**Kick-off: medical delivery quadcopter**

The regional emergency medical service wants a small electric quadcopter to take first-aid supplies to casualties whom its crews can't reach quickly by road. It will fly the craft itself, from its own vehicles, with medical staff who aren't technicians.

What it must do:
- Carry 0.5 kg of supplies, in a parcel up to 75 mm across and 250 mm long, and keep them dry and cushioned.
- Stay in the air for at least 7 minutes with the full load on one charge, for a site 1.5 km away and back.
- Leave the supplies on the ground by radio command, with nobody touching the craft. They must stay held if power fails.
- Weigh no more than 3.5 kg at take-off, loaded.
- Fit a vehicle locker 600 x 600 mm and 350 mm high, ready to fly.
- Stand unaided, loaded or with its supplies bay empty, on a 10 degree slope.
- Withstand 3 g upward in flight, wherever the parcel lies in its space, and a touchdown at 1 m/s forward. After a delivery it comes home to a soft landing mat.
- Work from -5 to +35 °C in drizzle or light snow.

One person in gloves must be able to load supplies and change the battery without tools. If the load is fitted wrongly, that must show before take-off.

The service's ground station is fixed: control on 2.4 GHz, live forward video on 5.8 GHz.

We need 50 a year. The maker is a small machining and sheet-metal workshop. It can't make moulds or press tools for this job, and one fitter assembles each craft with hand tools.

## Design

**What the flight asks for**

I budget 2.4 kg without supplies. A first sum of the pieces comes nearer 2.6 kg, so I size for 3.1 kg loaded, or 7.6 N a rotor in hover.

A 9-inch propeller sweeps 0.041 m². Its ideal hover power is 66 W. At half that efficiency overall, four rotors draw about 530 W, or 24 A at 22.2 V. Using 80 per cent of a 4 Ah pack gives 0.8 x 4 / 24 h = 8 minutes. Seven-inch propellers would make a smaller craft, but power rises as diameter falls, and the time drops to 6.2 minutes.

Each rotor can give 22 N at 15,000 rpm. Together they load the full craft to 88 / 3.1 = 28 m/s², or 2.9 g, so for the loaded craft the 3 g case also covers full throttle. Once the load has been left behind, 2.0 kg remains and full throttle reaches 44 m/s², or 4.5 g, which the battery's mounting must take.

**Leaving the load behind**

The supplies travel in a capsule that stays with the casualty. It hangs under the craft and is also its landing gear, so there are no legs to clear when it parts. The craft can land, open its latch and lift off.

Jaws round the capsule were the first idea. With 90 N shared by two jaws on 50 mm levers, each needs 2.3 N m from its drive all the time. I use one headed stud on the capsule instead, and a slotted cam on a servo turns under its head. The load acts parallel to the servo's axis and can't turn it, so the latch stays shut without power.

The 90 N is the pull I design the stud for. At 3 g the capsule weighs 17 N and the supplies 15 N. A parcel 86 mm long, hard against the front pad, has its centre 100 mm ahead of the stud. The tube then levers on the rear saddle 40 mm behind the stud, which adds 37 N; a very short, dense one would add up to 16 N more. Four sponge pads that stop rattle add about 20 N. At a friction of 0.2 and the cam's 15 mm radius, opening takes 0.27 N m. The servo is rated at 0.4 N m and stalls at 1.3. It turns the 90 degrees in 0.27 s.

**A capsule from pipe**

A 100 mm PVC pipe with a 2 mm wall is stock, seats itself in round saddles and needs no mould. A 5 mm foam liner leaves 86 mm clear, and the end pads leave 294 mm of length. Pipe bores vary, so both ends are bored to 96.6 mm for a turned plug and lid. The lid is a bayonet on four pins, pressed in and turned 20 degrees by its square bumper. A sponge ring seals it and acts as its spring.

The foam bumpers are 128 mm square with 20 mm corners, so the craft stands on flats 88 mm wide. Its centre of mass is about 185 mm up with no supplies aboard, and it tips at atan(44 / 185) = 13 degrees.

**Seating the capsule**

Two printed PETG saddles stand 110 mm apart. A peg on the tube enters a funnelled socket in the rear one with 0.4 mm of play. The stud has 1.2 mm in the cam, so the peg meets loads along the tube first. I rate it at 90 N, which stops the 2.0 kg above the capsule from 1 m/s in 11 mm. Sliding and foam have to provide that travel.

Each saddle has a finger that points toward the cam, 1 mm above the tube. Between plain saddles, a capsule 9 mm or more too far aft, or 29 mm too far forward, would lie flush without latching. One turned end for end would latch with its peg idle between the saddles. With the fingers, the stud meets the rear one when it is more than 5 mm aft, and the front one when it is far forward. A reversed peg meets the front finger, which holds the tube 9 mm down there and the stud's head at least 4 mm down, too low for the cam to pass under it.

**Rotors that pass beside the body**

The blades turn below the level of the roof, so the body's plan is hollowed round the four discs, with 5.7 mm to the tips. With arms at 45 degrees, the nose would be only 43 mm wide, too narrow for the roof posts, which reach 23 mm from the centreline. At 48 degrees it is 57 mm wide. The motors sit on a 200 mm radius, 268 mm apart along the craft and 297 mm across.

The pack rides on a deck above the roof, because the capsule fills the space below. It slides about 15 mm forward on loaded flights to offset the supplies, whose space is centred 19 mm behind the rotors' centre.

**Arms and plates**

Four milled 6061-T6 arms, 10 mm thick, are clamped between two 2 mm plates. At the outer root bolt, 22 N x 124 mm on a section of 210 mm³ gives 13 MPa, or about 40 at the hole's edge, against a fatigue strength of about 95, so stiffness matters more than strength. On a rigid root, an arm with 0.1 kg at its tip would ring near 180 Hz. Hover runs from 119 Hz without the capsule to 147 Hz loaded.

Carbon plate would be lighter, but pressed-in nuts need ductile sheet. With them, the fitter can drive the arm bolts from below without holding nuts inside the body.

**How the workshop makes it**

At 50 a year nothing justifies tooling. The flat metal pieces are laser cut and anodised, which lets their outlines be as free as they need to be. Arms, cam and foam walls are milled. The PVC ends are turned. The saddles are printed lying flat with their fingers up, so their layers run unbroken from tip to foot.

**Motors, current and radio**

The bought 2812 motors turn 900 rpm per volt, which is 0.0106 N m per amp. The controller's 35 A limit therefore allows 0.37 N m against the 0.35 needed at full thrust. Loaded hover takes 0.12 N m against a rating of 0.2. All four at the limit draw 140 A; pack and plug both allow 180 A for short peaks.

Motor leads run along the arms, sleeved and tied at the root. The supply leads pass a tight grommet and are tied to the main plate, so that a pull on the plug doesn't reach the solder.

The control aerial stands upright on the left, about 25 mm outside the centre plates. The video antenna is on the tail. The satellite receiver and compass sit on the nose, with their centre 71 mm ahead of the pack, or 56 mm when the pack is slid forward. Both made boards are coated, and the windows in the two plates are staggered against snow.

**Assembly and service**

The fitter clamps the arms between the plates, adds motors, boards and camera, and glues the foam walls down. The roof goes on next, then the deck. The release unit is built separately and held by four screws and one plug, so it comes off with the body shut. With the pack off, notches in the deck leave the roof screws free. Once the grommet is out, folded harnesses let the roof rise 130 mm with the satellite receiver and video transmitter still plugged in.

**Check against the brief**

- Parcel: met, at 86 x 294 mm clear. Dryness and cushioning are to be tested.
- Seven minutes, and 1.5 km out and back: 8 minutes calculated, and 3 km in 7 minutes asks for 7.1 m/s; to be tested, above all with a cold pack. If cold takes more than an eighth of its charge, the pack must start warm or be larger.
- Take-off mass: about 3.1 kg against 3.5, met on the estimate; to be weighed.
- Locker: met, at 496 x 526 mm over the propeller discs and 300 mm to the antenna's tip.
- Slope: met on the estimated centre of mass, at 13 degrees, or about 21 on the saddle tips without the capsule.
- Leaving the load by radio, and holding it without power: met by the latch's layout.
- 3 g: to be tested. The arms have ample strength, but the cam hangs on the servo's own bearings, which see 90 N at 15 mm, or 1.35 N m, and up to 1.6 with a very short parcel. The servo's maker must confirm that they bear it, or the cam needs its own bearing.
- Touchdown at 1 m/s: to be tested. If the peg took it all, each of the saddle's two screw inserts would see about 340 N. Their hold, and that of the 1.8 mm of PETG behind the peg, must be worked out before release.
- Weather: to be tested. The motors are open, and the servo outside the body has no stated seal, so a sealed one must be chosen.
- Loading and battery change: no tools needed; gloves to be tried. The lid's square bumper can't turn while it stands on the ground: at 20 degrees its corner reaches 12 mm lower. The front must be lifted, or the capsule loaded off the craft.
- Wrong fitting must show: missed. The saddles' fingers hold down a capsule that is turned end for end or out of place, but one slid along until its lid's bumper all but touches a saddle still lies flush without latching. So does one rolled a quarter turn or more, with its stud and peg at the side or below, where no finger meets them, or one in its right place under an open cam. The crew must check its direction and place, look at the stud and tug it before each flight. That isn't enough: before release, the craft needs switches that keep the motors from starting until the peg is seated and the cam fully shut, except for the flight home after a delivery. How peg and cam work them, how they stay dry, and how their leads leave the release unit, whose plug has no free way, must still be worked out.
- Ground station: both bands are fitted. The service must name its radio protocols, and the range at 1.5 km, with the craft on the ground, isn't shown yet and must be worked out.
- Making: no piece needs a mould or press tool. The clinched fasteners need a bench press, so the workshop must set them before the fitter starts.

Two more weak spots stay open. With the give of the plates, I estimate the frame's first modes at 105 to 145 Hz, which overlaps the hover range, so propellers must be balanced and the gyroscope filtered, and stiffer plates must lift the modes above hover. After a delivery the craft lands on its four saddle tips, which is why it needs the mat; the load on them there is still to be calculated. 
Nor can I accept a third: the motor supply has no fuse, and its plug is the only isolator, so a shorted lead could start a fire, and the crew tug the latch beside live motors. Before release, the positive lead needs a pull-out fused link that carries the 140 A peaks, as a fuse that blows in the air brings the craft down, and the latch's supply must branch off on the battery's side of it, to stay live when the link is out. The fuse, a place for the link within reach of a gloved hand and clear of the propellers, and the branch's way through the grommet, which is pierced for two leads, must still be worked out. The model doesn't yet have the switches, the fused link or this branch for the latch.

design.py (build123d, millimetres) builds the pieces and their assembly, and ends with product, the parts list, where each made piece names the folder of its shop programs. Its other words: bodies: what moves as one, the first standing still; joins: how the copies of a body hold; joints: a tree, each at 0 in the pose drawn; after: joints that move first; holds_by: the pair that keeps a setting, or hand, or load; loose: taken away before the rest moves; lifted: off the floor for this move; cables: drawn only; order: each copy with the way it comes from, and how far; show: about six seconds of the product at work; comes_out: pulls right out; bends: pressed aside as the other moves; yearly: how many are made in a year; spec: the ratings, loads, sizes and flows of such a product; turn: leaves its place by turning; drives: what moves each axis; tools: tool points with their payload; balances: it walks, flies, swims or balances. Part 1 of 3:

FILE: design.py
"""Medical delivery quadcopter with a servo-released tube capsule. The nose points to +x."""
import math

from build123d import *


# ---------------------------------------------------------------- sheet and holes
PLATE_T = 2
THIN_T = 1.5
PLATE_CORNER = 4
EDGE_BREAK = 0.3  # on the top plate's upper edge, where the hand holds the craft
M2_CLEAR = 2.4
M25_CLEAR = 2.9
M3_CLEAR = 3.4
CLINCH_HOLE = 4.2  # shank of M3 self-clinching nuts and standoffs
CLINCH_STUD_HOLE = 3

# ---------------------------------------------------------------- capsule
CAPSULE_X = -19  # middle of the tube
STUD_X = -15  # behind the servo's axis
BUMPER_W = 128
BUMPER_T = 40
BUMPER_CORNER = 20
BUMPER_EDGE = 3
BUMPER_SOCKET_DEPTH = 25
BUMPER_GAP = 268
TUBE_Z = BUMPER_W / 2
TUBE_D = 100
TUBE_WALL = 2
TUBE_BORE = TUBE_D - 2 * TUBE_WALL
TUBE_SEAT = (96.6, 17)  # bored at each end; the pipe comes with a bore of 95.2 to 96.3
TUBE_LEAD_IN = 0.3
BUMPER_SOCKET_D = TUBE_D + 0.6  # free on the tube, so that the lid turns
PLUG_FLANGE = 4
PLUG_FLOOR = 2
PLUG_SPIGOT = 16
PLUG_SPIGOT_D = TUBE_SEAT[0] - 0.1  # for solvent cement
LID_SPIGOT_D = TUBE_SEAT[0] - 0.4
PLUG_RECESS_D = 88
PLUG_LEAD_IN = 1
TUBE_L = BUMPER_GAP + 2 * (BUMPER_SOCKET_DEPTH - PLUG_FLANGE)
LID_SEAL = (92, 3)  # bore and thickness of the sponge ring on the tube's end, which is also the bayonet's spring
LID_SEAL_SQUEEZE = 1  # about 25 N
BAYONET_PINS = 4  # the lid locks only with its bumper square to the other
BAYONET_PIN = (6, 3.3)  # diameter and height
BAYONET_HOLE = 5
BAYONET_PIN_CHAMFER = 0.5
BAYONET_Z = 7.5  # from the tube's end
BAYONET_TURN = 20
BAYONET_HUMP = (0.6, 1.7, 0.4)  # foot, crest and height; the pin snaps in behind it
BAYONET_ENTRY = 8
BAYONET_PLAY = 0.3
BAYONET_CORNER = 2.5
BAYONET_DEPTH = 12.5  # from the flange's rim, so that the slot goes through the spigot
END_PAD_T = 10
LINER_T = 5
LINER_L = TUBE_L - 2 * TUBE_SEAT[1]
LINER_WRAP = 358  # degrees; the seam lies at the side
STUD_D = 5  # M5
STUD_PITCH = 0.8
STUD_THREAD_L = 6.3
STUD_RELIEF = (3.8, 1.2)
STUD_CHAMFER = 0.6
STUD_HEXAGON = (10, 5.2)
STUD_COLLAR = (9.4, 7)  # diameter, and its top above the shoulder
STUD_NECK_D = 3
STUD_HEAD = (7, 2.5)
STUD_HEAD_CHAMFER = 1
STUD_SEAL = (8, 1.5)  # bore and thickness
SEAL_SQUEEZE = 0.3
SEAT_WASHER_D = 14
SEAT_WASHER_TOP = 2.5  # above the crown of the tube
NUT_PLATE = (26, 18, 2)  # bonded inside the tube, under the liner
NUT_BOSS_D = STUD_SEAL[0]  # the stud's shoulder seats on it, so that no capsule needs setting
NUT_BOSS_H = NUT_PLATE[2] + TUBE_WALL + SEAT_WASHER_TOP
NUT_BOSS_CLEAR = 8.3
PEG = (6, 10)
PEG_FOOT = (7, 1)  # diameter and height of the flare that makes its shoulder
PEG_LAND = 4
PEG_TIP_D = 1
PEG_HOLE = 6
CEMENT_GAP = 0.05
BREATHER_X = 25  # evens out the pressure when a warm capsule cools
BREATHER_HOLE = 3
BREATHER_PATCH = (10, 0.3)

# ---------------------------------------------------------------- release unit
RELEASE_Z = 155  # underside of the release plate
RELEASE_SIZE = (146, 40)
RELEASE_POST_L = 30
RELEASE_POST_AF = 5
RELEASE_POST_AT = (68, 14)
RELEASE_WINDOW = (22, 20)
RELEASE_WINDOW_X = -33
SADDLE_X = 55
SADDLE_T = 10
SADDLE_NECK_W = 58
SADDLE_SHOULDER = 64  # heights are from the tube's axis
SADDLE_FLANK = (45.5, 48)
SADDLE_TIP = (55, 18)
SADDLE_SEAT_R = 50.5
SADDLE_PAD = (8, 12, 3)  # sponge; the four press with about 20 N and take up the latch's scatter
SADDLE_PAD_ANGLE = 25
SADDLE_PAD_R = TUBE_D / 2 - 0.8  # their faces when free
SADDLE_HOLE_D = 18
SADDLE_HOLE_Z = 71.5
SADDLE_SCREW_Y = 15
SADDLE_STOP = (16, 10)  # width and height of the finger on each saddle that keeps a misplaced capsule from lying flush
SADDLE_STOP_ENDS = (17, -23.5)  # x of the front and rear finger's end; the stud rises between them
SADDLE_STOP_GAP = 1  # above the tube
PEG_PLAY = 0.4  # a third of the stud's play in the cam, so that the peg is first to take the loads along the tube
PEG_FUNNEL = (8.6, 12, 2)  # along and across the tube, and depth; with the peg's cone it catches 3.5 along and 5.5 degrees of roll
PEG_HEADROOM = 0.8
SADDLE_H = RELEASE_Z - TUBE_Z
INSERT_D = 4  # M3 heat-set insert
INSERT_L = 6
SERVO_CASE = (40, 20)  # standard servo
SERVO_AXIS = 10  # output from the near end of the case
SERVO_BACK = 25.5  # case above the ears
SERVO_FRONT = 10  # gear cover below the ears' face
SERVO_STEP = (-7.5, 29, 18, 7.3)  # first step of the gear cover: from, to, width and depth
SERVO_HOUSING_L = 31  # second step, over the gears
SERVO_COLLAR = (13, 1.5)
SERVO_EARS = (54, 18, 2.5)
SERVO_HOLES = (48, 10)
SERVO_EAR_HOLE = 4.2
SERVO_MID = SERVO_CASE[0] / 2 - SERVO_AXIS
SERVO_OUTLET = (2, 4.2, 5)
SERVO_OUTLET_Z = 20
SPLINE_D = 5.9  # 25-tooth servo spline
SPLINE_TEETH = 25
SPLINE_END = 15.5  # below the ears' face
HORN_D = 18
HORN_T = 2.5
HORN_HUB = (8.5, 3.2)
HORN_PCD = 13
CAM_D = 21
CAM_H = 15
CAM_Z = RELEASE_Z - 30
CAM_CHAMFER = 1
CAM_RECESS_D = HORN_D + 0.1
CAM_BORE = 6
CAM_COUNTERBORE = (5, 7)
CAM_SCREW_ANGLE = 45
LATCH_R = -STUD_X
LIP_T = 2.5
LIP_R = 19.8
LIP_MOUTH = 150  # degrees from +x, latch shut
LIP_HEEL = 205
LIP_HEEL_R = 2
LIP_ROOT_R = 2.5
SLOT_W = STUD_NECK_D + 3 * PEG_PLAY
SLOT_END = 184
RAMP = (4, 1)  # run and rise that draw the tube into the saddles
RELEASE_TURN = 90
CROWN_Z = TUBE_Z + TUBE_D / 2
STUD_Z = CROWN_Z + SEAT_WASHER_TOP  # its shoulder
STUD_GRIP = CAM_Z + LIP_T - STUD_Z  # from the shoulder to the underside of the head
STUD_L = STUD_GRIP + STUD_HEAD[1]
JR_SOCKET = (4, 10.5, 18)  # servo connector, JR pattern
JR_FLANGE = (6, 14, 1)
JR_PLUG = (2.6, 8, 14)
JR_GRIP = 4
JR_PITCH = 2.54
JR_AT = (-3, 27)  # hangs through the clamp plate, beside the servo

# ---------------------------------------------------------------- frame
CLAMP_Z = RELEASE_Z + PLATE_T + RELEASE_POST_L
ARM_Z = CLAMP_Z + PLATE_T
ARM_T = 10
MAIN_Z = ARM_Z + ARM_T
FLOOR_Z = MAIN_Z + PLATE_T
POST_L = 35
POST_D = 6
TOP_Z = FLOOR_Z + POST_L
ROOF_Z = TOP_Z + THIN_T
DECK_POST_L = 10  # from the top plate's underside
DECK_Z = TOP_Z + DECK_POST_L
ARM_REACH = 200
ARM_ANGLE = 48
ARM_ANGLES = [ARM_ANGLE, -ARM_ANGLE, 180 + ARM_ANGLE, 180 - ARM_ANGLE]
ARM_BOLTS = (48, 76)
ARM_ROOT_W = 16
ARM_TIP_W = 14
ARM_POCKET = (10.5, 8.5)  # width and depth, from below
ARM_POCKETS = [(62, 18), (165, 32)]  # middle along the arm and length; solid between them, for stiffness
PAD_D = 24
PAD_LOBE_R = 5.5
PAD_BLEND = 3.5
PAD_RELIEF_D = 8
PAD_STEP = 16  # the tip plate's rebate starts this far inside the motor's axis
HUB_LOBE = (83, 20)  # reach along an arm and width
HUB_END = (74, 24)
HUB_WAIST = 49
BODY_NOSE = 156
BODY_TAIL = -140
BODY_WIDE = 47  # half width
BODY_CORNER = 5
PROP_CLEAR_R = 120  # over 5 beyond the blade tips
HUB_POST_AT = (58, 23)
NOSE_POST_AT = (132, 20)
TAIL_POST_AT = (-130, 20)
DECK_POST_AT = (68, 41)
DECK_SIZE = (147, 94)
DECK_NOTCH = (19.5, 64)  # depth and width at each end; leaves the top plate's screws free
DECK_WINDOW = (40, 9)
DECK_WINDOW_AT = (28, 35.5)
DECK_EYE = (36, 26)
HUB_WINDOW = (20, 34)
SIDE_WINDOW = (38, 16)
SIDE_WINDOW_Y = 31
END_WINDOW = (24, 30)
END_WINDOW_X = 46
LEAD_NOTCH = (14, 24)  # lets the servo lead into the tail
ROOM = (HUB_POST_AT[0] + POST_D / 2, 38)  # half sizes of the room in the foam
ROOM_CORNER = 12
BAY_END = 124
BAY_W = 38
BAY_CORNER = 5.5
CAMERA_BAY = (150, 27)  # end and width
LENS_PORT = (16, 23)  # width and height
TAIL_VENT = (16, 14)
SERVICE_PORT = (30, 27)  # width and height, in the left wall, for the USB socket and the boot button
BUNG_T = 8
BUNG_SQUEEZE = 1
BUNG_HOLE = 6  # for the status lamp and the buzzer
LEAD_PORT = (10, 6)
LEAD_PORT_ASIDE = LEAD_PORT[0] / 2
TAIL_STEP = -HUB_END[0] - 0.5
TAIL_DROP = FLOOR_Z - ARM_Z
TIE_AT = 90
TIE_BAND = (2.5, 1)
LEAD_SLEEVE = (4.4, 5.2)  # bore and outside
LEAD_SLEEVE_SPAN = (44, 96)  # along the arm
LEAD_ASIDE = 6.5  # the motor leads pass beside the arm's bolts

# ---------------------------------------------------------------- motor 2812 and 9 x 4.5 propeller
MOTOR_PCD = 19
MOTOR_BASE = (25, 3)
MOTOR_THREAD_L = 4.5
MOTOR_TUBE = (13, 22.5)
MOTOR_OUTLET = (14, 5, 4.5)  # reach, width and height of the lead outlet
BEARING = (4, 11, 4)  # 694ZZ
BEARING_RACE_D = 6.4
BEARING_Z = (2, 18.5)
STATOR = (28, 12)
STATOR_Z = 9.5
STATOR_TEETH = 12
STATOR_YOKE_D = 16
TOOTH_W = 2
COIL = (4.4, 4, 16)
MAGNETS = 14
MAGNET_T = 2
AIR_GAP = 0.25
BELL_D = 35
BELL_Z = (6, 26.5)
BELL_BORE = STATOR[0] + 2 * (AIR_GAP + MAGNET_T)
BELL_SEAT = (15, 29.5)
SHAFT_D = 5
SHAFT_STEP = 24.5
SHAFT_TOP = 44
CLIP = (3.2, 7, 0.6)  # DIN 6799
PROP_PITCH = 114.3
PROP_HUB = (13, 7)
PROP_POSE = 19
PROP_STEEPEST = 34
BLADE = [(4, 7, 3.6), (12, 10, 3.2), (22, 15, 2.7), (35, 19.5, 2.4), (52, 22, 2.2), (72, 20.5, 1.9), (90, 17, 1.5), (104, 12, 1.2), (111, 7.5, 0.9), (114.2, 3, 0.6)]  # radius, chord, thickness
AEROFOIL = [(0.5, 0), (0.36, 0.45), (0.12, 0.62), (-0.2, 0.42), (-0.5, -0.05), (-0.2, -0.15), (0.12, -0.32), (0.38, -0.32)]

# ---------------------------------------------------------------- battery
PAD_SIZE = (106, 40, 2)
BATTERY_Z = DECK_Z + PLATE_T + PAD_SIZE[2]
BATTERY = (138, 44, 42.5)
BATTERY_CORNER = 5
BATTERY_NOSE = (11, 22, 16)  # the sleeve gathers round the leads
BATTERY_END = (30, 35, 1)
SLEEVE_T = 0.5
STRAP = (20, 1.5)
STRAP_X = 32
STRAP_SLOT = (22, 3)
BUCKLE = (25, 14, 2)
BUCKLE_BAR = 3
BUCKLE_Z = 33  # above the battery's underside
XT60 = (15.6, 8.1)
XT60_PINS = 7.2
XT60_LENGTHS = (7, 13, 9)  # socket grip, plug shroud, sheath
BUNDLE_TIE_AT = (-95, -4.5, 273.5)
BUNDLE_TIE_LEAN = (35, 9, 11)  # roll, pitch and yaw
XT60_AT = (-104, -15, 253)
XT60_LEAN = (11, 8)  # pitch and yaw
BALANCE_PLUG = (4, 18, 10)  # JST XH, 7 ways
BALANCE_AT = (-108, 12, 258)
GROMMET_X = -58
GROMMET = (15, 20, 25, 2)  # bore, panel hole, flange and its thickness; the XT60 plug, 16.8 over its corners, passes the bare hole
GROMMET_SKIN = 0.8  # pierced for the two leads, and tight on them
GROMMET_LEAD_Y = 2.4
GROMMET_LEAN = 30
MAIN_LEAD_D = 3.6  # 12 AWG
FEED_D = 1.6  # 20 AWG

# ---------------------------------------------------------------- electronics
BOARD_T = 1.6
BOARD_HOLE = 3.2
BOARD_CORNER = 3
STACK_PITCH = 30.5  # flight stack standard
STACK_SPACER_L = 5
DAMPER = (7, 10)
ESC_SIZE = (44, 48)
ESC_Z = FLOOR_Z + STACK_SPACER_L
ESC_PAD_T = 0.3
PHASE_PADS = (6, 11, 16)
PHASE_PAD_Y = 22
SUPPLY_PAD_AT = (-20, 8.6)
CAPACITOR = (12.5, 20)
CAPACITOR_X = -25
CAPACITOR_LEG = 0.8
CAPACITOR_TIE_X = -34
LEAD_TIE = (MAIN_LEAD_D + FEED_D, MAIN_LEAD_D)  # width and height inside
LEAD_TIE_AT = (-42, 13)
FUSE = (3.2, 11)
FUSE_AT = (-26, -16)  # its front end, beside the supply pad
FC_SIZE = (52, 58)
FC_SHIFT = 6  # toward the service port
FC_EDGE = FC_SHIFT + FC_SIZE[1] / 2
USB = (8.94, 7.35, 3.26)  # USB-C receptacle
USB_MOUTH = (8.34, 6.2, 2.56)
USB_TONGUE = (6.69, 0.7)
LAMP_X = -7
BAROMETER_AT = (4, 17)
BAROMETER_FOAM = (7, 6, 5)  # open-cell; keeps draught and light off the sensor
FC_Z = ESC_Z + BOARD_T + DAMPER[1]
REGULATOR_SIZE = (46, 35)
REGULATOR_X = -100
REGULATOR_HOLES = (38, 27)
REGULATOR_POST_L = 6
REGULATOR_Z = CLAMP_Z + REGULATOR_POST_L
SH_BODY = (4.25, 2.9)  # JST SH: depth and height
SH_TONGUE = (3, 1.8)
SH_GRIP = 2
PLUG_FIT = 0.02  # interference of the friction-locked plugs
XH_BODY = (5.75, 7)  # JST XH: depth and height
XH_PITCH = 2.5
XH_PLUG = (4.1, 2, 9.8)  # depth, floor and top
SOCKET_X, SOCKET_Y = FC_SIZE[0] / 2 - 0.8, FC_SIZE[1] / 2 - FC_SHIFT - 0.8
SOCKET_PITCH = 13
ESC_WAYS = 8  # JST SH, the flight stack standard; no other lead has this plug
FC_SOCKETS = {"power": (6, -SOCKET_X, SOCKET_PITCH, 180), "speed": (ESC_WAYS, SOCKET_X, 0, 0), "satellite": (6, SOCKET_X, SOCKET_PITCH, 0),
              "video": (4, -SOCKET_X, -SOCKET_PITCH, 180), "camera": (4, SOCKET_X, -SOCKET_PITCH, 0), "radio": (4, 0, -SOCKET_Y, -90)}  # ways, mouth x and y, heading
SUPPLY_SOCKET_AT = (8, -13.5)
SERVO_SOCKET_AT = (7, 13.5)
LINK_SOCKET_AT = (19.5, 0)
MODULE = (30, 30, 7)  # video transmitter
MODULE_HOLES = 24
MODULE_THREAD_L = 4.5
VTX_X = -86
GPS_X = 140  # on top of the nose, far from the pack
GPS_BASE = (28, 2)  # its ground plane lies on the top plate and closes the window
GPS_CAN = (17, 6)
PATCH = (18, 2)
RECEIVER = (10, 18, 8)
RECEIVER_AT = (-26, -3)
DIPOLE = (46, 3)
DIPOLE_AT = (-20, 80)
AERIAL_ROOT_Y = 26
AERIAL_TIES_Y = (29, 45)
CAMERA = 19  # micro camera standard
CAMERA_AT = (135.5, 14)  # x, and height above the main plate
LENS = (14, 9)
BRACKET_L = 20
BRACKET_W = CAMERA + 0.2  # inside
BRACKET_H = 19
BRACKET_BEND_R = 1.5
BRACKET_SCREWS = 10

# ---------------------------------------------------------------- video antenna
ANTENNA_X = -114
SMA_D = 6.35  # SMA, 1/4-36 UNS
SMA_PITCH = 0.706
SMA_AF = 8
SMA_HOLE = 6.5
SMA_NUT_H = 2
SMA_REACH = 8  # thread above the top plate
ANTENNA_STEPS = [(5.5, 16, 25), (4, 25, 45), (13, 45, 55), (22, 55, 62)]  # diameter, from and to above the top plate

UP = (Align.CENTER, Align.CENTER, Align.MIN)
DOWN = (Align.CENTER, Align.CENTER, Align.MAX)
AHEAD = (Align.MIN, Align.CENTER)
BEHIND = (Align.MAX, Align.CENTER)


def polar(radius, angle):
    return radius * math.cos(math.radians(angle)), radius * math.sin(math.radians(angle))


def pair(x, y):
    return [(x, y), (x, -y)]


def four(x, y, centre=0):
    return pair(centre + x, y) + pair(centre - x, y)


ROTOR_AT = [polar(ARM_REACH, angle) for angle in ARM_ANGLES]
ARM_BOLT_AT = [polar(radius, angle) for angle in ARM_ANGLES for radius in ARM_BOLTS]
MOTOR_HOLES = [polar(MOTOR_PCD / 2, 45 + 90 * k) for k in range(4)]
CAM_HOLES = [polar(HORN_PCD / 2, CAM_SCREW_ANGLE + 90 * k) for k in range(4)]
HUB_POSTS = four(*HUB_POST_AT)
NOSE_POSTS = pair(*NOSE_POST_AT)
TAIL_POSTS = pair(*TAIL_POST_AT)
BODY_POSTS = HUB_POSTS + NOSE_POSTS + TAIL_POSTS
DECK_POSTS = four(*DECK_POST_AT) + pair(0, DECK_POST_AT[1])
RELEASE_POSTS = four(*RELEASE_POST_AT)
SADDLE_SCREWS = four(SADDLE_X, SADDLE_SCREW_Y)
SERVO_SCREWS = four(SERVO_HOLES[0] / 2, SERVO_HOLES[1] / 2, SERVO_MID)
STACK_POSTS = four(STACK_PITCH / 2, STACK_PITCH / 2)
REGULATOR_POSTS = four(REGULATOR_HOLES[0] / 2, REGULATOR_HOLES[1] / 2, REGULATOR_X)
MODULE_TAPS = four(MODULE_HOLES / 2, MODULE_HOLES / 2)
MODULE_SCREWS = [(VTX_X + x, y) for x, y in MODULE_TAPS]
BAYONET_ANGLES = [360 * k / BAYONET_PINS for k in range(BAYONET_PINS)]
TUBE_HOLES = [(STUD_X - CAPSULE_X, 180, NUT_BOSS_CLEAR), (-SADDLE_X - CAPSULE_X, 180, PEG_HOLE), (BREATHER_X - CAPSULE_X, 180, BREATHER_HOLE),
              *[(TUBE_L / 2 - BAYONET_Z, angle, BAYONET_HOLE) for angle in BAYONET_ANGLES]]  # from the middle, round the tube, diameter
LEAD_SIDES = [math.copysign(1, x * y) for x, y in ROTOR_AT]  # each arm's leads lie toward the waist
TIE_LEG = (LEAD_TIE[0] + TIE_BAND[1]) / 2
TIE_HOLES = [*pair(CAPACITOR_TIE_X, (CAPACITOR[0] + TIE_BAND[1]) / 2), *pair(LEAD_TIE_AT[0], LEAD_TIE_AT[1] - TIE_LEG), *pair(LEAD_TIE_AT[0], LEAD_TIE_AT[1] + TIE_LEG)]
AERIAL_TIE_HOLES = [(DIPOLE_AT[0] + side * TIE_LEG, y) for y in AERIAL_TIES_Y for side in (1, -1)]
BRACKET_NUTS = [(CAMERA_AT[0] + side * BRACKET_SCREWS / 2, 0) for side in (1, -1)]


# ================================================================ outlines that several pieces share
def body_outline():
    """Plan of the body: wide in the middle, and hollowed by the four propeller discs."""
    rotor_x, rotor_y = ROTOR_AT[0]
    with BuildSketch() as plan:
        Rectangle(2 * rotor_x, 2 * BODY_WIDE)
        with Locations(*ROTOR_AT):
            Circle(PROP_CLEAR_R, mode=Mode.SUBTRACT)
        with Locations((BODY_TAIL, 0)):
            RectangleRounded(BODY_NOSE - BODY_TAIL, 2 * (rotor_y - PROP_CLEAR_R), BODY_CORNER, align=AHEAD)
        fillet([v for v in plan.vertices() if abs(abs(v.Y) - BODY_WIDE) < 0.01], BODY_CORNER)
    return plan.sketch


def hub_outline(end):
    """Plan of a centre plate, with a lobe over each arm root and the body's nose (end = 1) or tail (end = -1)."""
    reach, width = HUB_LOBE
    lobe = [(Vector(*polar(reach, ARM_ANGLE)) + Vector(*polar(width / 2, ARM_ANGLE + turn))) for turn in (-90, 90)]
    (x1, y1), (x2, y2) = [(p.X, p.Y) for p in lobe]
    end_x, end_y = HUB_END
    with BuildSketch() as body:
        add(body_outline())
        Rectangle(2 * ARM_REACH, 2 * ARM_REACH, align=AHEAD if end > 0 else BEHIND, mode=Mode.INTERSECT)
    with BuildSketch() as plan:
        with BuildLine():
            for s in (1, -1):
                Polyline((s * x2, -s * y2), (s * x1, -s * y1), (s * end_x, -s * end_y), (s * end_x, s * end_y), (s * x1, s * y1), (s * x2, s * y2))
                ThreePointArc((s * x2, s * y2), (0, s * HUB_WAIST), (-s * x2, s * y2))
        make_face()
        fillet(plan.vertices(), PLATE_CORNER)
        add(body.sketch)
    return plan.sketch


def pad_outline():
    """The motor pad: a disc with a lobe round each screw."""
    with BuildSketch() as plan:
        Circle(PAD_D / 2)
        with Locations(*MOTOR_HOLES):
            Circle(PAD_LOBE_R)
    return plan.sketch


def valleys(sketch):
    """The corners where the pad's lobes meet its disc or the arm."""
    on_lobe = lambda v: any(abs(math.dist((v.X, v.Y), hole) - PAD_LOBE_R) < 0.01 for hole in MOTOR_HOLES)
    on_disc = lambda v: abs(math.hypot(v.X, v.Y) - PAD_D / 2) < 0.01
    return [v for v in sketch.vertices() if on_lobe(v) and (on_disc(v) or v.X < -MOTOR_PCD / 2 and abs(v.Y) < ARM_ROOT_W / 2)]


def arm_outline():
    """Plan of an arm, about the motor's axis; the root lies toward -x."""
    inner, outer = (radius - ARM_REACH for radius in ARM_BOLTS)
    with BuildSketch() as plan:
        add(pad_outline())
        with BuildLine():
            Polyline((inner, ARM_ROOT_W / 2), (outer, ARM_ROOT_W / 2), (0, ARM_TIP_W / 2), (0, -ARM_TIP_W / 2), (outer, -ARM_ROOT_W / 2), (inner, -ARM_ROOT_W / 2))
            ThreePointArc((inner, -ARM_ROOT_W / 2), (inner - ARM_ROOT_W / 2, 0), (inner, ARM_ROOT_W / 2))
        make_face()
        fillet(valleys(plan), PAD_BLEND)
    return plan.sketch


def block_outline(end):
    """Plan of the nose (end = 1) or tail (end = -1) foam block: a wall round the electronics."""
    with BuildSketch() as room:
        RectangleRounded(2 * ROOM[0], 2 * ROOM[1], ROOM_CORNER)
        RectangleRounded(2 * BAY_END, BAY_W, BAY_CORNER)
        if end > 0:
            RectangleRounded(CAMERA_BAY[0], CAMERA_BAY[1], BAY_CORNER, align=AHEAD)
        fillet([v for v in room.vertices() if abs(abs(v.X) - ROOM[0]) < 0.01 and abs(abs(v.Y) - BAY_W / 2) < 0.01], BAY_CORNER)
    with BuildSketch() as plan:
        add(body_outline())
        Rectangle(2 * ARM_REACH, 2 * ARM_REACH, align=AHEAD if end > 0 else BEHIND, mode=Mode.INTERSECT)
        add(room.sketch, mode=Mode.SUBTRACT)
    return plan.sketch


def lip_outline():
    """Plan of the cam's foot: its round body and the lip, before the slot is cut."""
    with BuildSketch() as plan:
        with BuildLine():
            Polyline(polar(LIP_R, LIP_HEEL), (0, 0), polar(LIP_R, LIP_MOUTH))
            CenterArc((0, 0), LIP_R, LIP_MOUTH, LIP_HEEL - LIP_MOUTH)
        make_face()
        Circle(CAM_D / 2)
        fillet([v for v in plan.vertices() if math.dist((v.X, v.Y), polar(LIP_R, LIP_HEEL)) < 0.01], LIP_HEEL_R)
        fillet([v for v in plan.vertices() if v.X < 0 and abs(math.hypot(v.X, v.Y) - CAM_D / 2) < 0.01], LIP_ROOT_R)
    return plan.sketch


def bayonet_outline():
    """A slot of the lid, seen from outside, with the pin locked on x = 0 and y along the spigot: stop, seat, hump, ramp and entry."""
    radius, (foot, crest, hump) = BAYONET_PIN[0] / 2, BAYONET_HUMP
    stop, hook, back = -radius - 0.1, BAYONET_Z + radius, BAYONET_Z - radius - hump - BAYONET_PLAY
    entry = polar((TUBE_SEAT[0] - BAYONET_PIN[1]) / 2, BAYONET_TURN)[1]
    near, far, lead = entry - BAYONET_ENTRY / 2, entry + BAYONET_ENTRY / 2, PLUG_LEAD_IN
    with BuildSketch() as slot:
        Polygon((stop, back), (far, back), (far, PLUG_SPIGOT - lead), (far + 5 * lead, PLUG_SPIGOT + 4 * lead), (near - 5 * lead, PLUG_SPIGOT + 4 * lead), (near, PLUG_SPIGOT - lead),
                (near, hook + LID_SEAL_SQUEEZE), (crest, hook - hump), (foot, hook), (stop, hook), align=None)
        fillet([v for v in slot.vertices() if abs(v.X - stop) < 0.01 or abs(v.Y - back) < 0.01], BAYONET_CORNER)
    return slot.sketch


def holes(places, diameter):
    """Round holes in the sketch that is being drawn."""
    with BuildSketch() as cut:
        with Locations(*places):
            Circle(diameter / 2)
    return cut.sketch


def windows(places, size, radius=PLATE_CORNER):
    with BuildSketch() as cut:
        with Locations(*places):
            RectangleRounded(*size, radius)
    return cut.sketch


# ================================================================ frame
def make_arm():
    width, depth = ARM_POCKET
    with BuildPart() as arm:
        extrude(arm_outline(), amount=ARM_T)
        with BuildSketch():
            for radius, length in ARM_POCKETS:
                with Locations((radius - ARM_REACH, 0)):
                    SlotOverall(length, width)
        extrude(amount=depth, mode=Mode.SUBTRACT)
        Box(2 * PAD_STEP, 2 * PAD_STEP, THIN_T, align=UP, mode=Mode.SUBTRACT)  # rebate for the tip plate
        with Locations(*MOTOR_HOLES, *[(radius - ARM_REACH, 0) for radius in ARM_BOLTS]):
            Hole(M3_CLEAR / 2)
        Hole(PAD_RELIEF_D / 2)  # clears the motor's shaft
    return arm.part


def make_tip_plate():
    with BuildPart() as plate:
        with BuildSketch() as plan:
            add(pad_outline())
            fillet(valleys(plan), PAD_BLEND)
            add(holes(MOTOR_HOLES, M3_CLEAR), mode=Mode.SUBTRACT)
            Circle(PAD_RELIEF_D / 2, mode=Mode.SUBTRACT)
        extrude(amount=THIN_T)
    return plate.part


def make_clamp_plate():
    with BuildPart() as plate:
        with BuildSketch():
            add(hub_outline(-1))
            add(holes(ARM_BOLT_AT + HUB_POSTS + TAIL_POSTS + RELEASE_POSTS + AERIAL_TIE_HOLES, M3_CLEAR), mode=Mode.SUBTRACT)
            add(holes(REGULATOR_POSTS, CLINCH_HOLE), mode=Mode.SUBTRACT)
            add(windows([(0, 0)], HUB_WINDOW), mode=Mode.SUBTRACT)
            add(windows([JR_AT], (JR_SOCKET[0] + 0.6, JR_SOCKET[1] + 0.6), 0.5), mode=Mode.SUBTRACT)
            add(windows([(END_WINDOW_X, 0), (-END_WINDOW_X, 0)], END_WINDOW), mode=Mode.SUBTRACT)
        extrude(amount=PLATE_T)
    return plate.part


def make_main_plate():
    depth, width = LEAD_NOTCH
    with BuildPart() as plate:
        with BuildSketch():
            add(hub_outline(1))
            add(holes(HUB_POSTS + NOSE_POSTS + BRACKET_NUTS + TIE_HOLES, M3_CLEAR), mode=Mode.SUBTRACT)
            add(holes(ARM_BOLT_AT, CLINCH_HOLE), mode=Mode.SUBTRACT)
            add(holes(STACK_POSTS, CLINCH_STUD_HOLE), mode=Mode.SUBTRACT)
            add(windows(pair(0, SIDE_WINDOW_Y), SIDE_WINDOW), mode=Mode.SUBTRACT)  # air for the speed controller; the clamp plate shields them from snow
            add(windows([(-HUB_END[0], 0)], (2 * depth, width)), mode=Mode.SUBTRACT)
        extrude(amount=PLATE_T)
    return plate.part


def make_top_plate():
    with BuildPart() as plate:
        with BuildSketch():
            add(body_outline())
            add(holes(BODY_POSTS, M3_CLEAR), mode=Mode.SUBTRACT)
            add(holes(DECK_POSTS, CLINCH_HOLE), mode=Mode.SUBTRACT)
            add(holes(MODULE_SCREWS, M2_CLEAR), mode=Mode.SUBTRACT)
            add(holes([(ANTENNA_X, 0)], SMA_HOLE), mode=Mode.SUBTRACT)
            add(holes([(GROMMET_X, 0)], GROMMET[1]), mode=Mode.SUBTRACT)
            add(windows([(GPS_X, 0)], (GPS_CAN[0] + 1, GPS_CAN[0] + 1), 1.5), mode=Mode.SUBTRACT)
        extrude(amount=THIN_T)
        chamfer(plate.faces().sort_by(Axis.Z)[-1].outer_wire().edges(), EDGE_BREAK)
    return plate.part


def make_battery_deck():
    depth, width = DECK_NOTCH
    with BuildPart() as deck:
        with BuildSketch() as plan:
            Rectangle(*DECK_SIZE)
            with GridLocations(DECK_SIZE[0], 0, 2, 1):
                Rectangle(2 * depth, width, mode=Mode.SUBTRACT)
            fillet(plan.vertices(), PLATE_CORNER)
            add(holes(DECK_POSTS, M3_CLEAR), mode=Mode.SUBTRACT)
            add(windows([(0, 0)], DECK_EYE), mode=Mode.SUBTRACT)
            with Locations(*four(STRAP_X, (BATTERY[1] + STRAP_SLOT[1]) / 2)):
                RectangleRounded(*STRAP_SLOT, 1, mode=Mode.SUBTRACT)
            with Locations(*four(*DECK_WINDOW_AT)):
                SlotOverall(*DECK_WINDOW, mode=Mode.SUBTRACT)
        extrude(amount=PLATE_T)
    return deck.part


def make_battery_pad():
    with BuildPart() as pad:
        with BuildSketch():
            RectangleRounded(*PAD_SIZE[:2], PLATE_CORNER)
            RectangleRounded(*DECK_EYE, PLATE_CORNER, mode=Mode.SUBTRACT)
        extrude(amount=PAD_SIZE[2])
    return pad.part


def lead_grooves(end):
    """Where the two grooves that take the motor leads through a foam block start; each runs along its own x."""
    return [Rot(0, 0, angle) * Pos(0, side * LEAD_PORT_ASIDE) for angle, side in zip(ARM_ANGLES, LEAD_SIDES) if end * polar(1, angle)[0] > 0]


def lead_ports(end):
    with BuildSketch() as plan:
        with Locations(*lead_grooves(end)):
            Rectangle(HUB_LOBE[0], LEAD_PORT[0], align=AHEAD)
    return plan.sketch


def make_nose_block():
    with BuildPart() as block:
        extrude(block_outline(1), amount=POST_L)
        extrude(lead_ports(1), amount=LEAD_PORT[1], mode=Mode.SUBTRACT)
        with Locations((BODY_NOSE, 0)):
            Box(BAY_W, *LENS_PORT, align=UP, mode=Mode.SUBTRACT)
        with Locations((0, BODY_WIDE)):
            Box(SERVICE_PORT[0], BODY_WIDE, SERVICE_PORT[1], align=UP, mode=Mode.SUBTRACT)
        with Locations(*NOSE_POSTS):
            Hole(POST_D / 2)
    return block.part


def make_tail_block():
    with BuildPart() as block:
        extrude(block_outline(-1), amount=POST_L + TAIL_DROP)
        with Locations((TAIL_STEP, 0)):
            Box(-2 * TAIL_STEP, 3 * BODY_WIDE, TAIL_DROP, align=(*AHEAD, Align.MIN), mode=Mode.SUBTRACT)  # steps up onto the main plate
        extrude(lead_ports(-1), amount=TAIL_DROP + LEAD_PORT[1], mode=Mode.SUBTRACT)
        with Locations((BODY_TAIL, 0)):
            Box(BAY_W, *TAIL_VENT, align=UP, mode=Mode.SUBTRACT)
        with Locations((0, BODY_WIDE, TAIL_DROP)):
            Box(SERVICE_PORT[0], BODY_WIDE, SERVICE_PORT[1], align=UP, mode=Mode.SUBTRACT)
        with Locations(*TAIL_POSTS):
            Hole(POST_D / 2)
    return block.part


def make_service_bung():
    """Squeezed into the service port; y = 0 is the main plate."""
    width, height = SERVICE_PORT
    with BuildPart() as bung:
        with BuildSketch():
            with Locations((0, height / 2)):
                RectangleRounded(width + BUNG_SQUEEZE, height + BUNG_SQUEEZE, 1)
            with Locations((LAMP_X, FC_Z + BOARD_T + 1 - FLOOR_Z)):
                Circle(BUNG_HOLE / 2, mode=Mode.SUBTRACT)
        extrude(amount=BUNG_T)
    return bung.part


def foam_pad(length, width, thick):
    with BuildPart() as pad:
        with BuildSketch():
            RectangleRounded(length, width, 1)
        extrude(amount=thick)
    return pad.part


def make_barometer_foam():
    return foam_pad(*BAROMETER_FOAM)


def make_camera_bracket():
    outer = BRACKET_W + 2 * THIN_T
    with BuildPart() as bracket:
        with BuildSketch(Plane.YZ) as section:
            Rectangle(outer, BRACKET_H, align=(Align.CENTER, Align.MIN))
            fillet(section.vertices().group_by(Axis.Y)[0], BRACKET_BEND_R + THIN_T)
            with Locations((0, THIN_T)):
                RectangleRounded(BRACKET_W, 2 * BRACKET_H, BRACKET_BEND_R, align=(Align.CENTER, Align.MIN), mode=Mode.SUBTRACT)
        extrude(amount=BRACKET_L / 2, both=True)
        fillet(bracket.edges().filter_by(Axis.Y).group_by(Axis.Z)[-1], PLATE_CORNER)
        with GridLocations(BRACKET_SCREWS, 0, 2, 1):
            Hole(CLINCH_HOLE / 2)
        with Locations(Plane.XZ * Pos(0, CAMERA_AT[1])):
            Hole(M2_CLEAR / 2)
    return bracket.part


# ================================================================ release unit
def make_release_plate():
    with BuildPart() as plate:
        with BuildSketch():
            RectangleRounded(*RELEASE_SIZE, PLATE_CORNER)
            add(holes(RELEASE_POSTS + SADDLE_SCREWS + SERVO_SCREWS, M3_CLEAR), mode=Mode.SUBTRACT)
            add(windows([(SERVO_MID, 0)], (SERVO_CASE[0] + 1, SERVO_CASE[1] + 0.5), 1), mode=Mode.SUBTRACT)  # standard servo window
            add(windows([(-SERVO_AXIS, 0)], (2 * SERVO_OUTLET[0] + 1, SERVO_OUTLET[1] + 0.6), 1), mode=Mode.SUBTRACT)  # passes the lead outlet
            add(windows([(RELEASE_WINDOW_X, 0)], RELEASE_WINDOW), mode=Mode.SUBTRACT)
        extrude(amount=PLATE_T)
    return plate.part


def make_saddle(stop=SADDLE_STOP_ENDS[0] - SADDLE_X):
    """About the tube's axis, which is x; the finger ends at x = stop."""
    tip_y, tip_z = SADDLE_TIP
    flank_y, flank_z = SADDLE_FLANK
    neck = SADDLE_NECK_W / 2
    with BuildPart() as saddle:
        with BuildSketch(Plane.YZ):
            with BuildLine():
                Polyline((-neck, SADDLE_SHOULDER), (-neck, SADDLE_H), (neck, SADDLE_H), (neck, SADDLE_SHOULDER))
                for s in (1, -1):
                    ThreePointArc((s * neck, SADDLE_SHOULDER), (s * flank_y, flank_z), (s * tip_y, tip_z))
                Line((-tip_y, tip_z), (tip_y, tip_z))
            make_face()
            Circle(SADDLE_SEAT_R, mode=Mode.SUBTRACT)
            with Locations(*[Rot(0, 0, 90 + side * SADDLE_PAD_ANGLE) for side in (1, -1)]):
                Rectangle(SADDLE_PAD_R + SADDLE_PAD[2], SADDLE_PAD[1] + 0.4, align=AHEAD, mode=Mode.SUBTRACT)  # seats of the pads
            with Locations((0, SADDLE_HOLE_Z)):
                Circle(SADDLE_HOLE_D / 2, mode=Mode.SUBTRACT)
        extrude(amount=SADDLE_T / 2, both=True)
        chamfer(saddle.edges().filter_by(Axis.X).group_by(Axis.Z)[0], 1)  # leads the tube in
        with Locations((stop / 2, 0, TUBE_D / 2 + SADDLE_STOP_GAP)):
            Box(abs(stop), *SADDLE_STOP, align=UP)  # finger
        with Locations(*[(0, y, SADDLE_H) for y in (SADDLE_SCREW_Y, -SADDLE_SCREW_Y)]):
            Hole(INSERT_D / 2, INSERT_L + 1.5)
    return saddle.part


def make_rear_saddle():
    """The same, with a funnelled socket for the capsule's peg."""
    bore, (along, across, depth), crown = PEG[0] + PEG_PLAY, PEG_FUNNEL, TUBE_D / 2
    land, tip = crown + PEG_LAND + PEG_HEADROOM, crown + PEG[1] + PEG_HEADROOM
    with BuildPart() as saddle:
        add(make_saddle(SADDLE_STOP_ENDS[1] + SADDLE_X))
        with BuildSketch(Plane.XZ):
            Polygon((0, crown), (bore / 2, crown), (bore / 2, land), ((PEG_TIP_D + PEG_PLAY) / 2, tip), (0, tip), align=None)
        revolve(axis=Axis.Z, mode=Mode.SUBTRACT)
        with BuildSketch(Plane.XY.offset(crown)):
            Ellipse(along / 2, across / 2)
        with BuildSketch(Plane.XY.offset(crown + depth)):
            Circle(bore / 2 - 0.1)
        loft(mode=Mode.SUBTRACT)
    return saddle.part


def make_saddle_pad():
    return foam_pad(*SADDLE_PAD)


def make_latch_cam():
    run, rise = RAMP
    with BuildPart() as cam:
        extrude(lip_outline(), amount=LIP_T)
        with BuildSketch():
            SlotArc(Edge.make_circle(LATCH_R, start_angle=LIP_MOUTH - 10, end_angle=SLOT_END), SLOT_W)
        extrude(amount=LIP_T, mode=Mode.SUBTRACT)
        with BuildSketch(Plane((0, 0, LIP_T), x_dir=polar(1, LIP_MOUTH + 90), z_dir=polar(1, LIP_MOUTH))):
            Polygon((run, 0), (-run, 0), (-run, -2 * rise), align=None)
        extrude(amount=2 * LIP_R, mode=Mode.SUBTRACT)  # ramp
        Cylinder(CAM_D / 2, CAM_H, align=UP)
        chamfer(cam.edges().group_by(Axis.Z)[-1], CAM_CHAMFER)
        with Locations((0, 0, CAM_H)):
            CounterBoreHole(CAM_BORE / 2, CAM_RECESS_D / 2, HORN_T)  # pilots on the horn
        with Locations(*[Pos(x, y) * Rot(180, 0, 0) for x, y in CAM_HOLES]):
            CounterBoreHole(M25_CLEAR / 2, CAM_COUNTERBORE[0] / 2, CAM_COUNTERBORE[1])
    return cam.part


# ================================================================ capsule
def make_tube():
    """Along z, about its middle; the crown looks to -x, and the lid's end to +z."""
    (seat_d, seat_l), lead = TUBE_SEAT, TUBE_LEAD_IN
    outer, inner, seat, half = TUBE_D / 2, TUBE_BORE / 2, seat_d / 2, TUBE_L / 2
    end = [(outer, half), (seat + lead, half), (seat, half - lead), (seat, half - seat_l), (inner, half - seat_l - 1)]
    with BuildPart() as tube:
        with BuildSketch(Plane.XZ):
            Polygon(*end, *[(r, -z) for r, z in reversed(end)], align=None)
        revolve(axis=Axis.Z)
        for z, angle, diameter in TUBE_HOLES:
            with Locations(Rot(0, 0, angle) * Pos(outer, 0, z) * Rot(0, 90, 0)):
                Hole(diameter / 2, 3 * TUBE_WALL)
    return tube.part


def make_end_plug(spigot_d=PLUG_SPIGOT_D):
    """The flange lies under z = 0, the spigot above it."""
    with BuildPart() as plug:
        Cylinder(TUBE_D / 2, PLUG_FLANGE, align=DOWN)
        Cylinder(spigot_d / 2, PLUG_SPIGOT, align=UP)
        chamfer(plug.edges().group_by(Axis.Z)[-1], PLUG_LEAD_IN)
        with Locations((0, 0, PLUG_SPIGOT)):
            Hole(PLUG_RECESS_D / 2, PLUG_SPIGOT + PLUG_FLANGE - PLUG_FLOOR)
    return plug.part


def make_lid_seal():
    """z = 0 is its face on the lid's flange."""
    bore, thick = LID_SEAL
    with BuildPart() as seal:
        Cylinder(TUBE_D / 2, thick, align=UP)
        Hole(bore / 2)
    return seal.part


def make_lid():
    with BuildPart() as lid:
        add(make_end_plug(LID_SPIGOT_D))
        with Locations((0, 0, LID_SEAL_SQUEEZE - LID_SEAL[1])):
            add(make_lid_seal(), mode=Mode.SUBTRACT)  # its groove
        with BuildSketch(*[Plane((*polar(TUBE_D / 2, angle), 0), x_dir=polar(1, angle + 90), z_dir=polar(1, angle)) for angle in BAYONET_ANGLES]):
            add(bayonet_outline())
        extrude(amount=-BAYONET_DEPTH, mode=Mode.SUBTRACT)
    return lid.part


def make_bayonet_pin():
    """z = 0 is its shoulder, in the tube's seat."""
    with BuildPart() as pin:
        Cylinder(BAYONET_PIN[0] / 2, BAYONET_PIN[1], align=UP)
        chamfer(pin.edges().group_by(Axis.Z)[-1], BAYONET_PIN_CHAMFER)
        Cylinder((BAYONET_HOLE - CEMENT_GAP) / 2, (TUBE_D - TUBE_SEAT[0]) / 2, align=DOWN)
    return pin.part


def make_end_pad():
    with BuildPart() as pad:
        Cylinder(PLUG_RECESS_D / 2, END_PAD_T, align=UP)
    return pad.part


def make_liner():
    """Along z like the tube, with its seam toward -x."""
    with BuildPart() as liner:
        with BuildSketch(Plane.XZ.rotated((0, 0, -LINER_WRAP / 2))):
            with Locations(((TUBE_BORE - LINER_T) / 2, 0)):
                Rectangle(LINER_T, LINER_L)
        revolve(axis=Axis.Z, revolution_arc=LINER_WRAP)
    return liner.part


def make_bumper():
    """The outer face lies on z = 0 and the socket opens upward."""
    with BuildPart() as bumper:
        with BuildSketch():
            RectangleRounded(BUMPER_W, BUMPER_W, BUMPER_CORNER)
        extrude(amount=BUMPER_T)
        fillet(bumper.faces().filter_by(Axis.Z).edges(), BUMPER_EDGE)
        with Locations((0, 0, BUMPER_T)):
            Hole(BUMPER_SOCKET_D / 2, BUMPER_SOCKET_DEPTH)
    return bumper.part


def make_stud():
    """z = 0 is its shoulder; a socket spanner screws it in from outside."""
    (relief_d, relief_l), (across, height), (collar_d, collar_top) = STUD_RELIEF, STUD_HEXAGON, STUD_COLLAR
    with BuildPart() as stud:
        with BuildSketch():
            RegularPolygon(across / 2, 6, major_radius=False)
        extrude(amount=height)
        Cylinder(relief_d / 2, relief_l, align=DOWN)
        with Locations((0, 0, -relief_l)):
            Cylinder(STUD_D / 2, STUD_THREAD_L - relief_l, align=DOWN)
        chamfer(stud.edges().group_by(Axis.Z)[0], STUD_CHAMFER)
        Cylinder(collar_d / 2, collar_top, align=UP)
        chamfer(stud.edges().group_by(Axis.Z)[-1], STUD_CHAMFER)
        Cylinder(STUD_NECK_D / 2, STUD_L, align=UP)
        with Locations((0, 0, STUD_GRIP)):
            Cylinder(STUD_HEAD[0] / 2, STUD_HEAD[1], align=UP)
        chamfer(stud.edges().group_by(Axis.Z)[-1], STUD_HEAD_CHAMFER)
    return stud.part


def make_peg():
    """z = 0 is its shoulder, on the crown of the tube."""
    (diameter, height), (foot_d, foot_h), spigot = PEG, PEG_FOOT, (PEG_HOLE - CEMENT_GAP) / 2
    with BuildPart() as peg:
        with BuildSketch(Plane.XZ):
            Polygon((0, -TUBE_WALL), (spigot, -TUBE_WALL), (spigot, 0), (foot_d / 2, 0), (diameter / 2, foot_h), (diameter / 2, PEG_LAND),
                    (PEG_TIP_D / 2, height), (0, height), align=None)
        revolve(axis=Axis.Z)
    return peg.part


def make_bent_disc(diameter, radius, thick, bore=0):
    """A soft disc that lies on the tube, from this radius outward; z = 0 is the tube's axis."""
    with BuildPart() as disc:
        with BuildSketch(Plane.YZ):
            Circle(radius + thick)
            Circle(radius, mode=Mode.SUBTRACT)
        extrude(amount=diameter, both=True)
        Cylinder(diameter / 2, TUBE_D, align=UP, mode=Mode.INTERSECT)
        if bore:
            Cylinder(bore / 2, TUBE_D, align=UP, mode=Mode.SUBTRACT)
    return disc.part


def make_seat_washer():
    """Lies round the nut plate's boss, under the stud's shoulder, and squeezes the seal; z = 0 is the crown of the tube."""
    with BuildPart() as washer:
        Cylinder(SEAT_WASHER_D / 2, SEAT_WASHER_TOP, align=UP)
        with Locations((0, 0, -TUBE_D / 2)):
            Cylinder(TUBE_D / 2 + STUD_SEAL[1] - SEAL_SQUEEZE, 2 * SEAT_WASHER_D, rotation=(0, 90, 0), mode=Mode.SUBTRACT)
        Hole(NUT_BOSS_CLEAR / 2)
    return washer.part


def make_nut_plate():
    """Spreads the load inside the tube, and takes the stud's thread; z = 0 is its flat face."""
    length, width, crown = NUT_PLATE
    with BuildPart() as plate:
        with BuildSketch():
            RectangleRounded(length, width, PLATE_CORNER)
        extrude(amount=2 * crown)
        with Locations((0, 0, crown - TUBE_BORE / 2)):
            Cylinder(TUBE_BORE / 2, 2 * length, rotation=(0, 90, 0), mode=Mode.INTERSECT)
        Cylinder(NUT_BOSS_D / 2, NUT_BOSS_H, align=UP)
        Hole(STUD_D / 2)
    return plate.part


# ================================================================ circuit boards
def board(size, pitch, shift=0):
    with BuildPart() as card:
        with BuildSketch():
            with Locations((0, shift)):
                RectangleRounded(*size, BOARD_CORNER)
            with GridLocations(*pitch, 2, 2):
                Circle(BOARD_HOLE / 2, mode=Mode.SUBTRACT)
        extrude(amount=BOARD_T)
    return card.part


def make_flight_controller():
    return board(FC_SIZE, (STACK_PITCH, STACK_PITCH), FC_SHIFT)


def make_regulator_board():
    return board(REGULATOR_SIZE, REGULATOR_HOLES)


# ================================================================ bought: motor and propeller
def make_motor_base():
    reach, width, height = MOTOR_OUTLET
    with BuildPart() as base:
        with BuildSketch():
            Circle(MOTOR_BASE[0] / 2)
            with PolarLocations(MOTOR_BASE[0] / 2 + 1, 4):
                Circle(5, mode=Mode.SUBTRACT)
        extrude(amount=MOTOR_BASE[1])
        with Locations(*MOTOR_HOLES):
            Cylinder(2.6, MOTOR_THREAD_L, align=UP)
        Box(reach, width, height, align=(*BEHIND, Align.MIN))
        Cone(MOTOR_PCD / 2, MOTOR_TUBE[0] / 2, BELL_Z[0], align=UP)
        Cylinder(MOTOR_TUBE[0] / 2, MOTOR_TUBE[1], align=UP)
        Hole(BEARING[1] / 2 - 1)
        Cylinder(BEARING[1] / 2, BEARING_Z[0] + BEARING[2], align=UP, mode=Mode.SUBTRACT)
        with Locations((0, 0, BEARING_Z[1])):
            Cylinder(BEARING[1] / 2, BEARING[2], align=UP, mode=Mode.SUBTRACT)
        with Locations(*MOTOR_HOLES):
            Hole(1.5)
    return base.part


def make_motor_stator():
    diameter, stack = STATOR
    with BuildPart() as stator:
        with BuildSketch(Plane.XY.offset(STATOR_Z)):
            Circle(diameter / 2)
            Circle(diameter / 2 - 1, mode=Mode.SUBTRACT)
            with PolarLocations(diameter / 2, STATOR_TEETH, 180 / STATOR_TEETH):
                Rectangle(4, 1.6, mode=Mode.SUBTRACT)  # slot mouths
            with PolarLocations(0, STATOR_TEETH):
                Rectangle(diameter / 2 - 0.5, TOOTH_W, align=AHEAD)
            Circle(STATOR_YOKE_D / 2)
            Circle(MOTOR_TUBE[0] / 2, mode=Mode.SUBTRACT)
        extrude(amount=stack)
    return stator.part

def make_motor_winding():
    length, width, height = COIL
    inner, middle = STATOR_YOKE_D / 2 + 0.2, STATOR_Z + STATOR[1] / 2
    with BuildPart() as winding:
        with BuildSketch(*[Plane((*polar(inner, a), middle), x_dir=polar(1, a + 90), z_dir=polar(1, a)) for a in range(0, 360, 360 // STATOR_TEETH)]):
            RectangleRounded(width, height, 1.5)
            Rectangle(TOOTH_W, STATOR[1], mode=Mode.SUBTRACT)
        extrude(amount=length)
        with BuildSketch(Plane.XY.offset(middle - height / 2)):
            Circle(inner + 2)
            Circle(inner + 1, mode=Mode.SUBTRACT)
        extrude(amount=0.5, both=True)  # jumpers from coil to coil
    return winding.part


def make_motor_magnets():
    with BuildPart() as magnets:
        with BuildSketch(Plane.XY.offset(STATOR_Z - 0.5)):
            Circle(BELL_BORE / 2)
            Circle(BELL_BORE / 2 - MAGNET_T, mode=Mode.SUBTRACT)
        extrude(amount=STATOR[1] + 2)
        with Locations((0, 0, STATOR_Z - 0.5)):
            with PolarLocations(BELL_BORE / 2, MAGNETS):
                Box(3 * MAGNET_T, 1.2, STATOR[1] + 1, align=UP, mode=Mode.SUBTRACT)  # a comb spaces the magnets
    return magnets.part


def make_motor_bell():
    (low, high), (seat_d, seat_z) = BELL_Z, BELL_SEAT
    with BuildPart() as bell:
        with BuildSketch(Plane.XZ):
            Polygon((BELL_BORE / 2, low), (BELL_D / 2, low), (BELL_D / 2, high), (seat_d / 2, seat_z - 0.8), (seat_d / 2, seat_z), (SHAFT_D / 2, seat_z),
                    (SHAFT_D / 2, SHAFT_STEP), (seat_d / 3, SHAFT_STEP), (seat_d / 3, high), (BELL_BORE / 2, high - 1.8), align=None)
        revolve(axis=Axis.Z)
        with BuildSketch(Plane.XY.offset(SHAFT_STEP)):
            with PolarLocations((seat_d + BELL_BORE) / 4, 6):
                RectangleRounded(6, 7.5, 2)
        extrude(amount=seat_z, mode=Mode.SUBTRACT)  # cooling windows
    return bell.part


def make_motor_shaft():
    groove_z = BEARING_Z[0] - CLIP[2]
    with BuildPart() as shaft:
        with BuildSketch(Plane.XZ):
            Polygon((0, 0.5), (BEARING[0] / 2, 0.5), (BEARING[0] / 2, groove_z), (CLIP[0] / 2, groove_z), (CLIP[0] / 2, BEARING_Z[0]), (BEARING[0] / 2, BEARING_Z[0]),
                    (BEARING[0] / 2, MOTOR_TUBE[1]), (3, MOTOR_TUBE[1]), (3, SHAFT_STEP), (SHAFT_D / 2, SHAFT_STEP), (SHAFT_D / 2, SHAFT_TOP), (0, SHAFT_TOP), align=None)
        revolve(axis=Axis.Z)
        chamfer(shaft.edges().group_by(Axis.Z)[-1], 0.5)
    return shaft.part


def make_motor_clip():
    with BuildPart() as clip:
        with BuildSketch():
            Circle(CLIP[1] / 2)
            Circle(CLIP[0] / 2, mode=Mode.SUBTRACT)
            Rectangle(CLIP[1], 2.7, align=AHEAD, mode=Mode.SUBTRACT)
        extrude(amount=CLIP[2])
    return clip.part


def make_sleeve(bore, outside, length):
    with BuildPart() as sleeve:
        Cylinder(outside / 2, length, align=UP)
        Hole(bore / 2)
    return sleeve.part


def make_propeller(hand):
    """hand = 1 lifts when it turns anticlockwise seen from above, -1 when clockwise."""
    hub_d, hub_h = PROP_HUB
    with BuildPart() as blade:
        for radius, chord, thick in BLADE:
            angle = min(math.degrees(math.atan(PROP_PITCH / (2 * math.pi * radius))), PROP_STEEPEST)
            with BuildSketch(Plane((radius, 0, hub_h / 2), x_dir=(0, *polar(1, hand * angle)), z_dir=(1, 0, 0))):
                with BuildLine():
                    Spline(*[(hand * u * chord, v * thick) for u, v in AEROFOIL], periodic=True)
                make_face()
        loft()
    with BuildPart() as propeller:
        Cylinder(hub_d / 2, hub_h, align=UP)
        with PolarLocations(0, 2):
            add(blade.part)
        Hole(SHAFT_D / 2)
    return propeller.part


# ================================================================ bought: servo
def make_servo_case():
    """The ears' mounting face is z = 0 and the output points down."""
    length, width = SERVO_CASE
    ear_l, ear_w, ear_t = SERVO_EARS
    step_from, step_to, step_w, step_z = SERVO_STEP
    with BuildPart() as case:
        with BuildSketch(Plane.XY.offset(-ear_t - 2)):
            with Locations((SERVO_MID, 0)):
                RectangleRounded(length, width, 2.5)
        extrude(amount=SERVO_BACK + ear_t + 2)
        fillet(case.edges().group_by(Axis.Z)[-1], 1.5)
        for z, middle, size in ((-ear_t - 2, SERVO_MID, SERVO_CASE), (-step_z, (step_from + step_to) / 2, (step_to - step_from, step_w))):
            with BuildSketch(Plane.XY.offset(z)):
                with Locations((middle, 0)):
                    RectangleRounded(*size, 2.5)
        loft()  # gear cover
        with BuildSketch():
            with Locations(((SERVO_HOUSING_L - SERVO_COLLAR[0]) / 2, 0)):
                SlotOverall(SERVO_HOUSING_L, SERVO_COLLAR[0])
        extrude(amount=-SERVO_FRONT)
        with BuildSketch():
            with Locations((SERVO_MID, 0)):
                RectangleRounded(ear_l, ear_w, 1.5)
            add(holes(SERVO_SCREWS, SERVO_EAR_HOLE), mode=Mode.SUBTRACT)
        extrude(amount=-ear_t)
        with BuildSketch(Plane.XZ):
            Polygon(*[(SERVO_MID + x, z) for x, z in ((-ear_l / 2, -ear_t), (-length / 2 + 2, -ear_t - 3), (length / 2 - 2, -ear_t - 3), (ear_l / 2, -ear_t))], align=None)
        extrude(amount=0.8, both=True)  # ribs behind the ears
        with BuildSketch(Plane.XY.offset(SERVO_BACK - 6)):
            with Locations((SERVO_MID, 0)):
                Rectangle(length + 1, width + 1)
                RectangleRounded(length - 0.6, width - 0.6, 2.2, mode=Mode.SUBTRACT)
        extrude(amount=0.3, mode=Mode.SUBTRACT)  # seam of the back cover
        with Locations((-SERVO_AXIS, 0, SERVO_OUTLET_Z)):
            Box(2 * SERVO_OUTLET[0], *SERVO_OUTLET[1:])
        with Locations((0, 0, -SERVO_FRONT)):
            Cone(SERVO_COLLAR[0] / 2 - 2, SERVO_COLLAR[0] / 2 - 0.5, SERVO_COLLAR[1], align=DOWN)
        with Locations((0, 0, -ear_t)):
            Cylinder(SPLINE_D / 2 + 0.05, SPLINE_END, align=DOWN, mode=Mode.SUBTRACT)
    return case.part


def spline_section():
    with BuildSketch() as section:
        Polygon(*[polar(SPLINE_D / 2 - 0.25 * (k % 2), 180 * k / SPLINE_TEETH) for k in range(2 * SPLINE_TEETH)], align=None)
    return section.sketch


def make_servo_output():
    collar = SERVO_FRONT + SERVO_COLLAR[1]
    with BuildPart() as output:
        with Locations((0, 0, -SERVO_EARS[2])):
            Cylinder(SPLINE_D / 2, collar - SERVO_EARS[2], align=DOWN)
        with BuildSketch(Plane.XY.offset(-collar)):
            add(spline_section())
        extrude(amount=collar - SPLINE_END)
        with Locations((0, 0, -SPLINE_END)):
            Cylinder(1.5, 5.5, align=UP, mode=Mode.SUBTRACT)
    return output.part


HORN_Z = CAM_Z + CAM_H - HORN_T


def make_servo_horn():
    with BuildPart() as horn:
        Cylinder(HORN_D / 2, HORN_T, align=UP)
        Cylinder(HORN_HUB[0] / 2, HORN_T + HORN_HUB[1], align=UP)
        with BuildSketch(Plane.XY.offset(RELEASE_Z - SPLINE_END - HORN_Z)):
            add(spline_section())
        extrude(amount=SPLINE_END, mode=Mode.SUBTRACT)
        Hole(1.6)
        with Locations(*CAM_HOLES):
            Hole(1.25)
    return horn.part
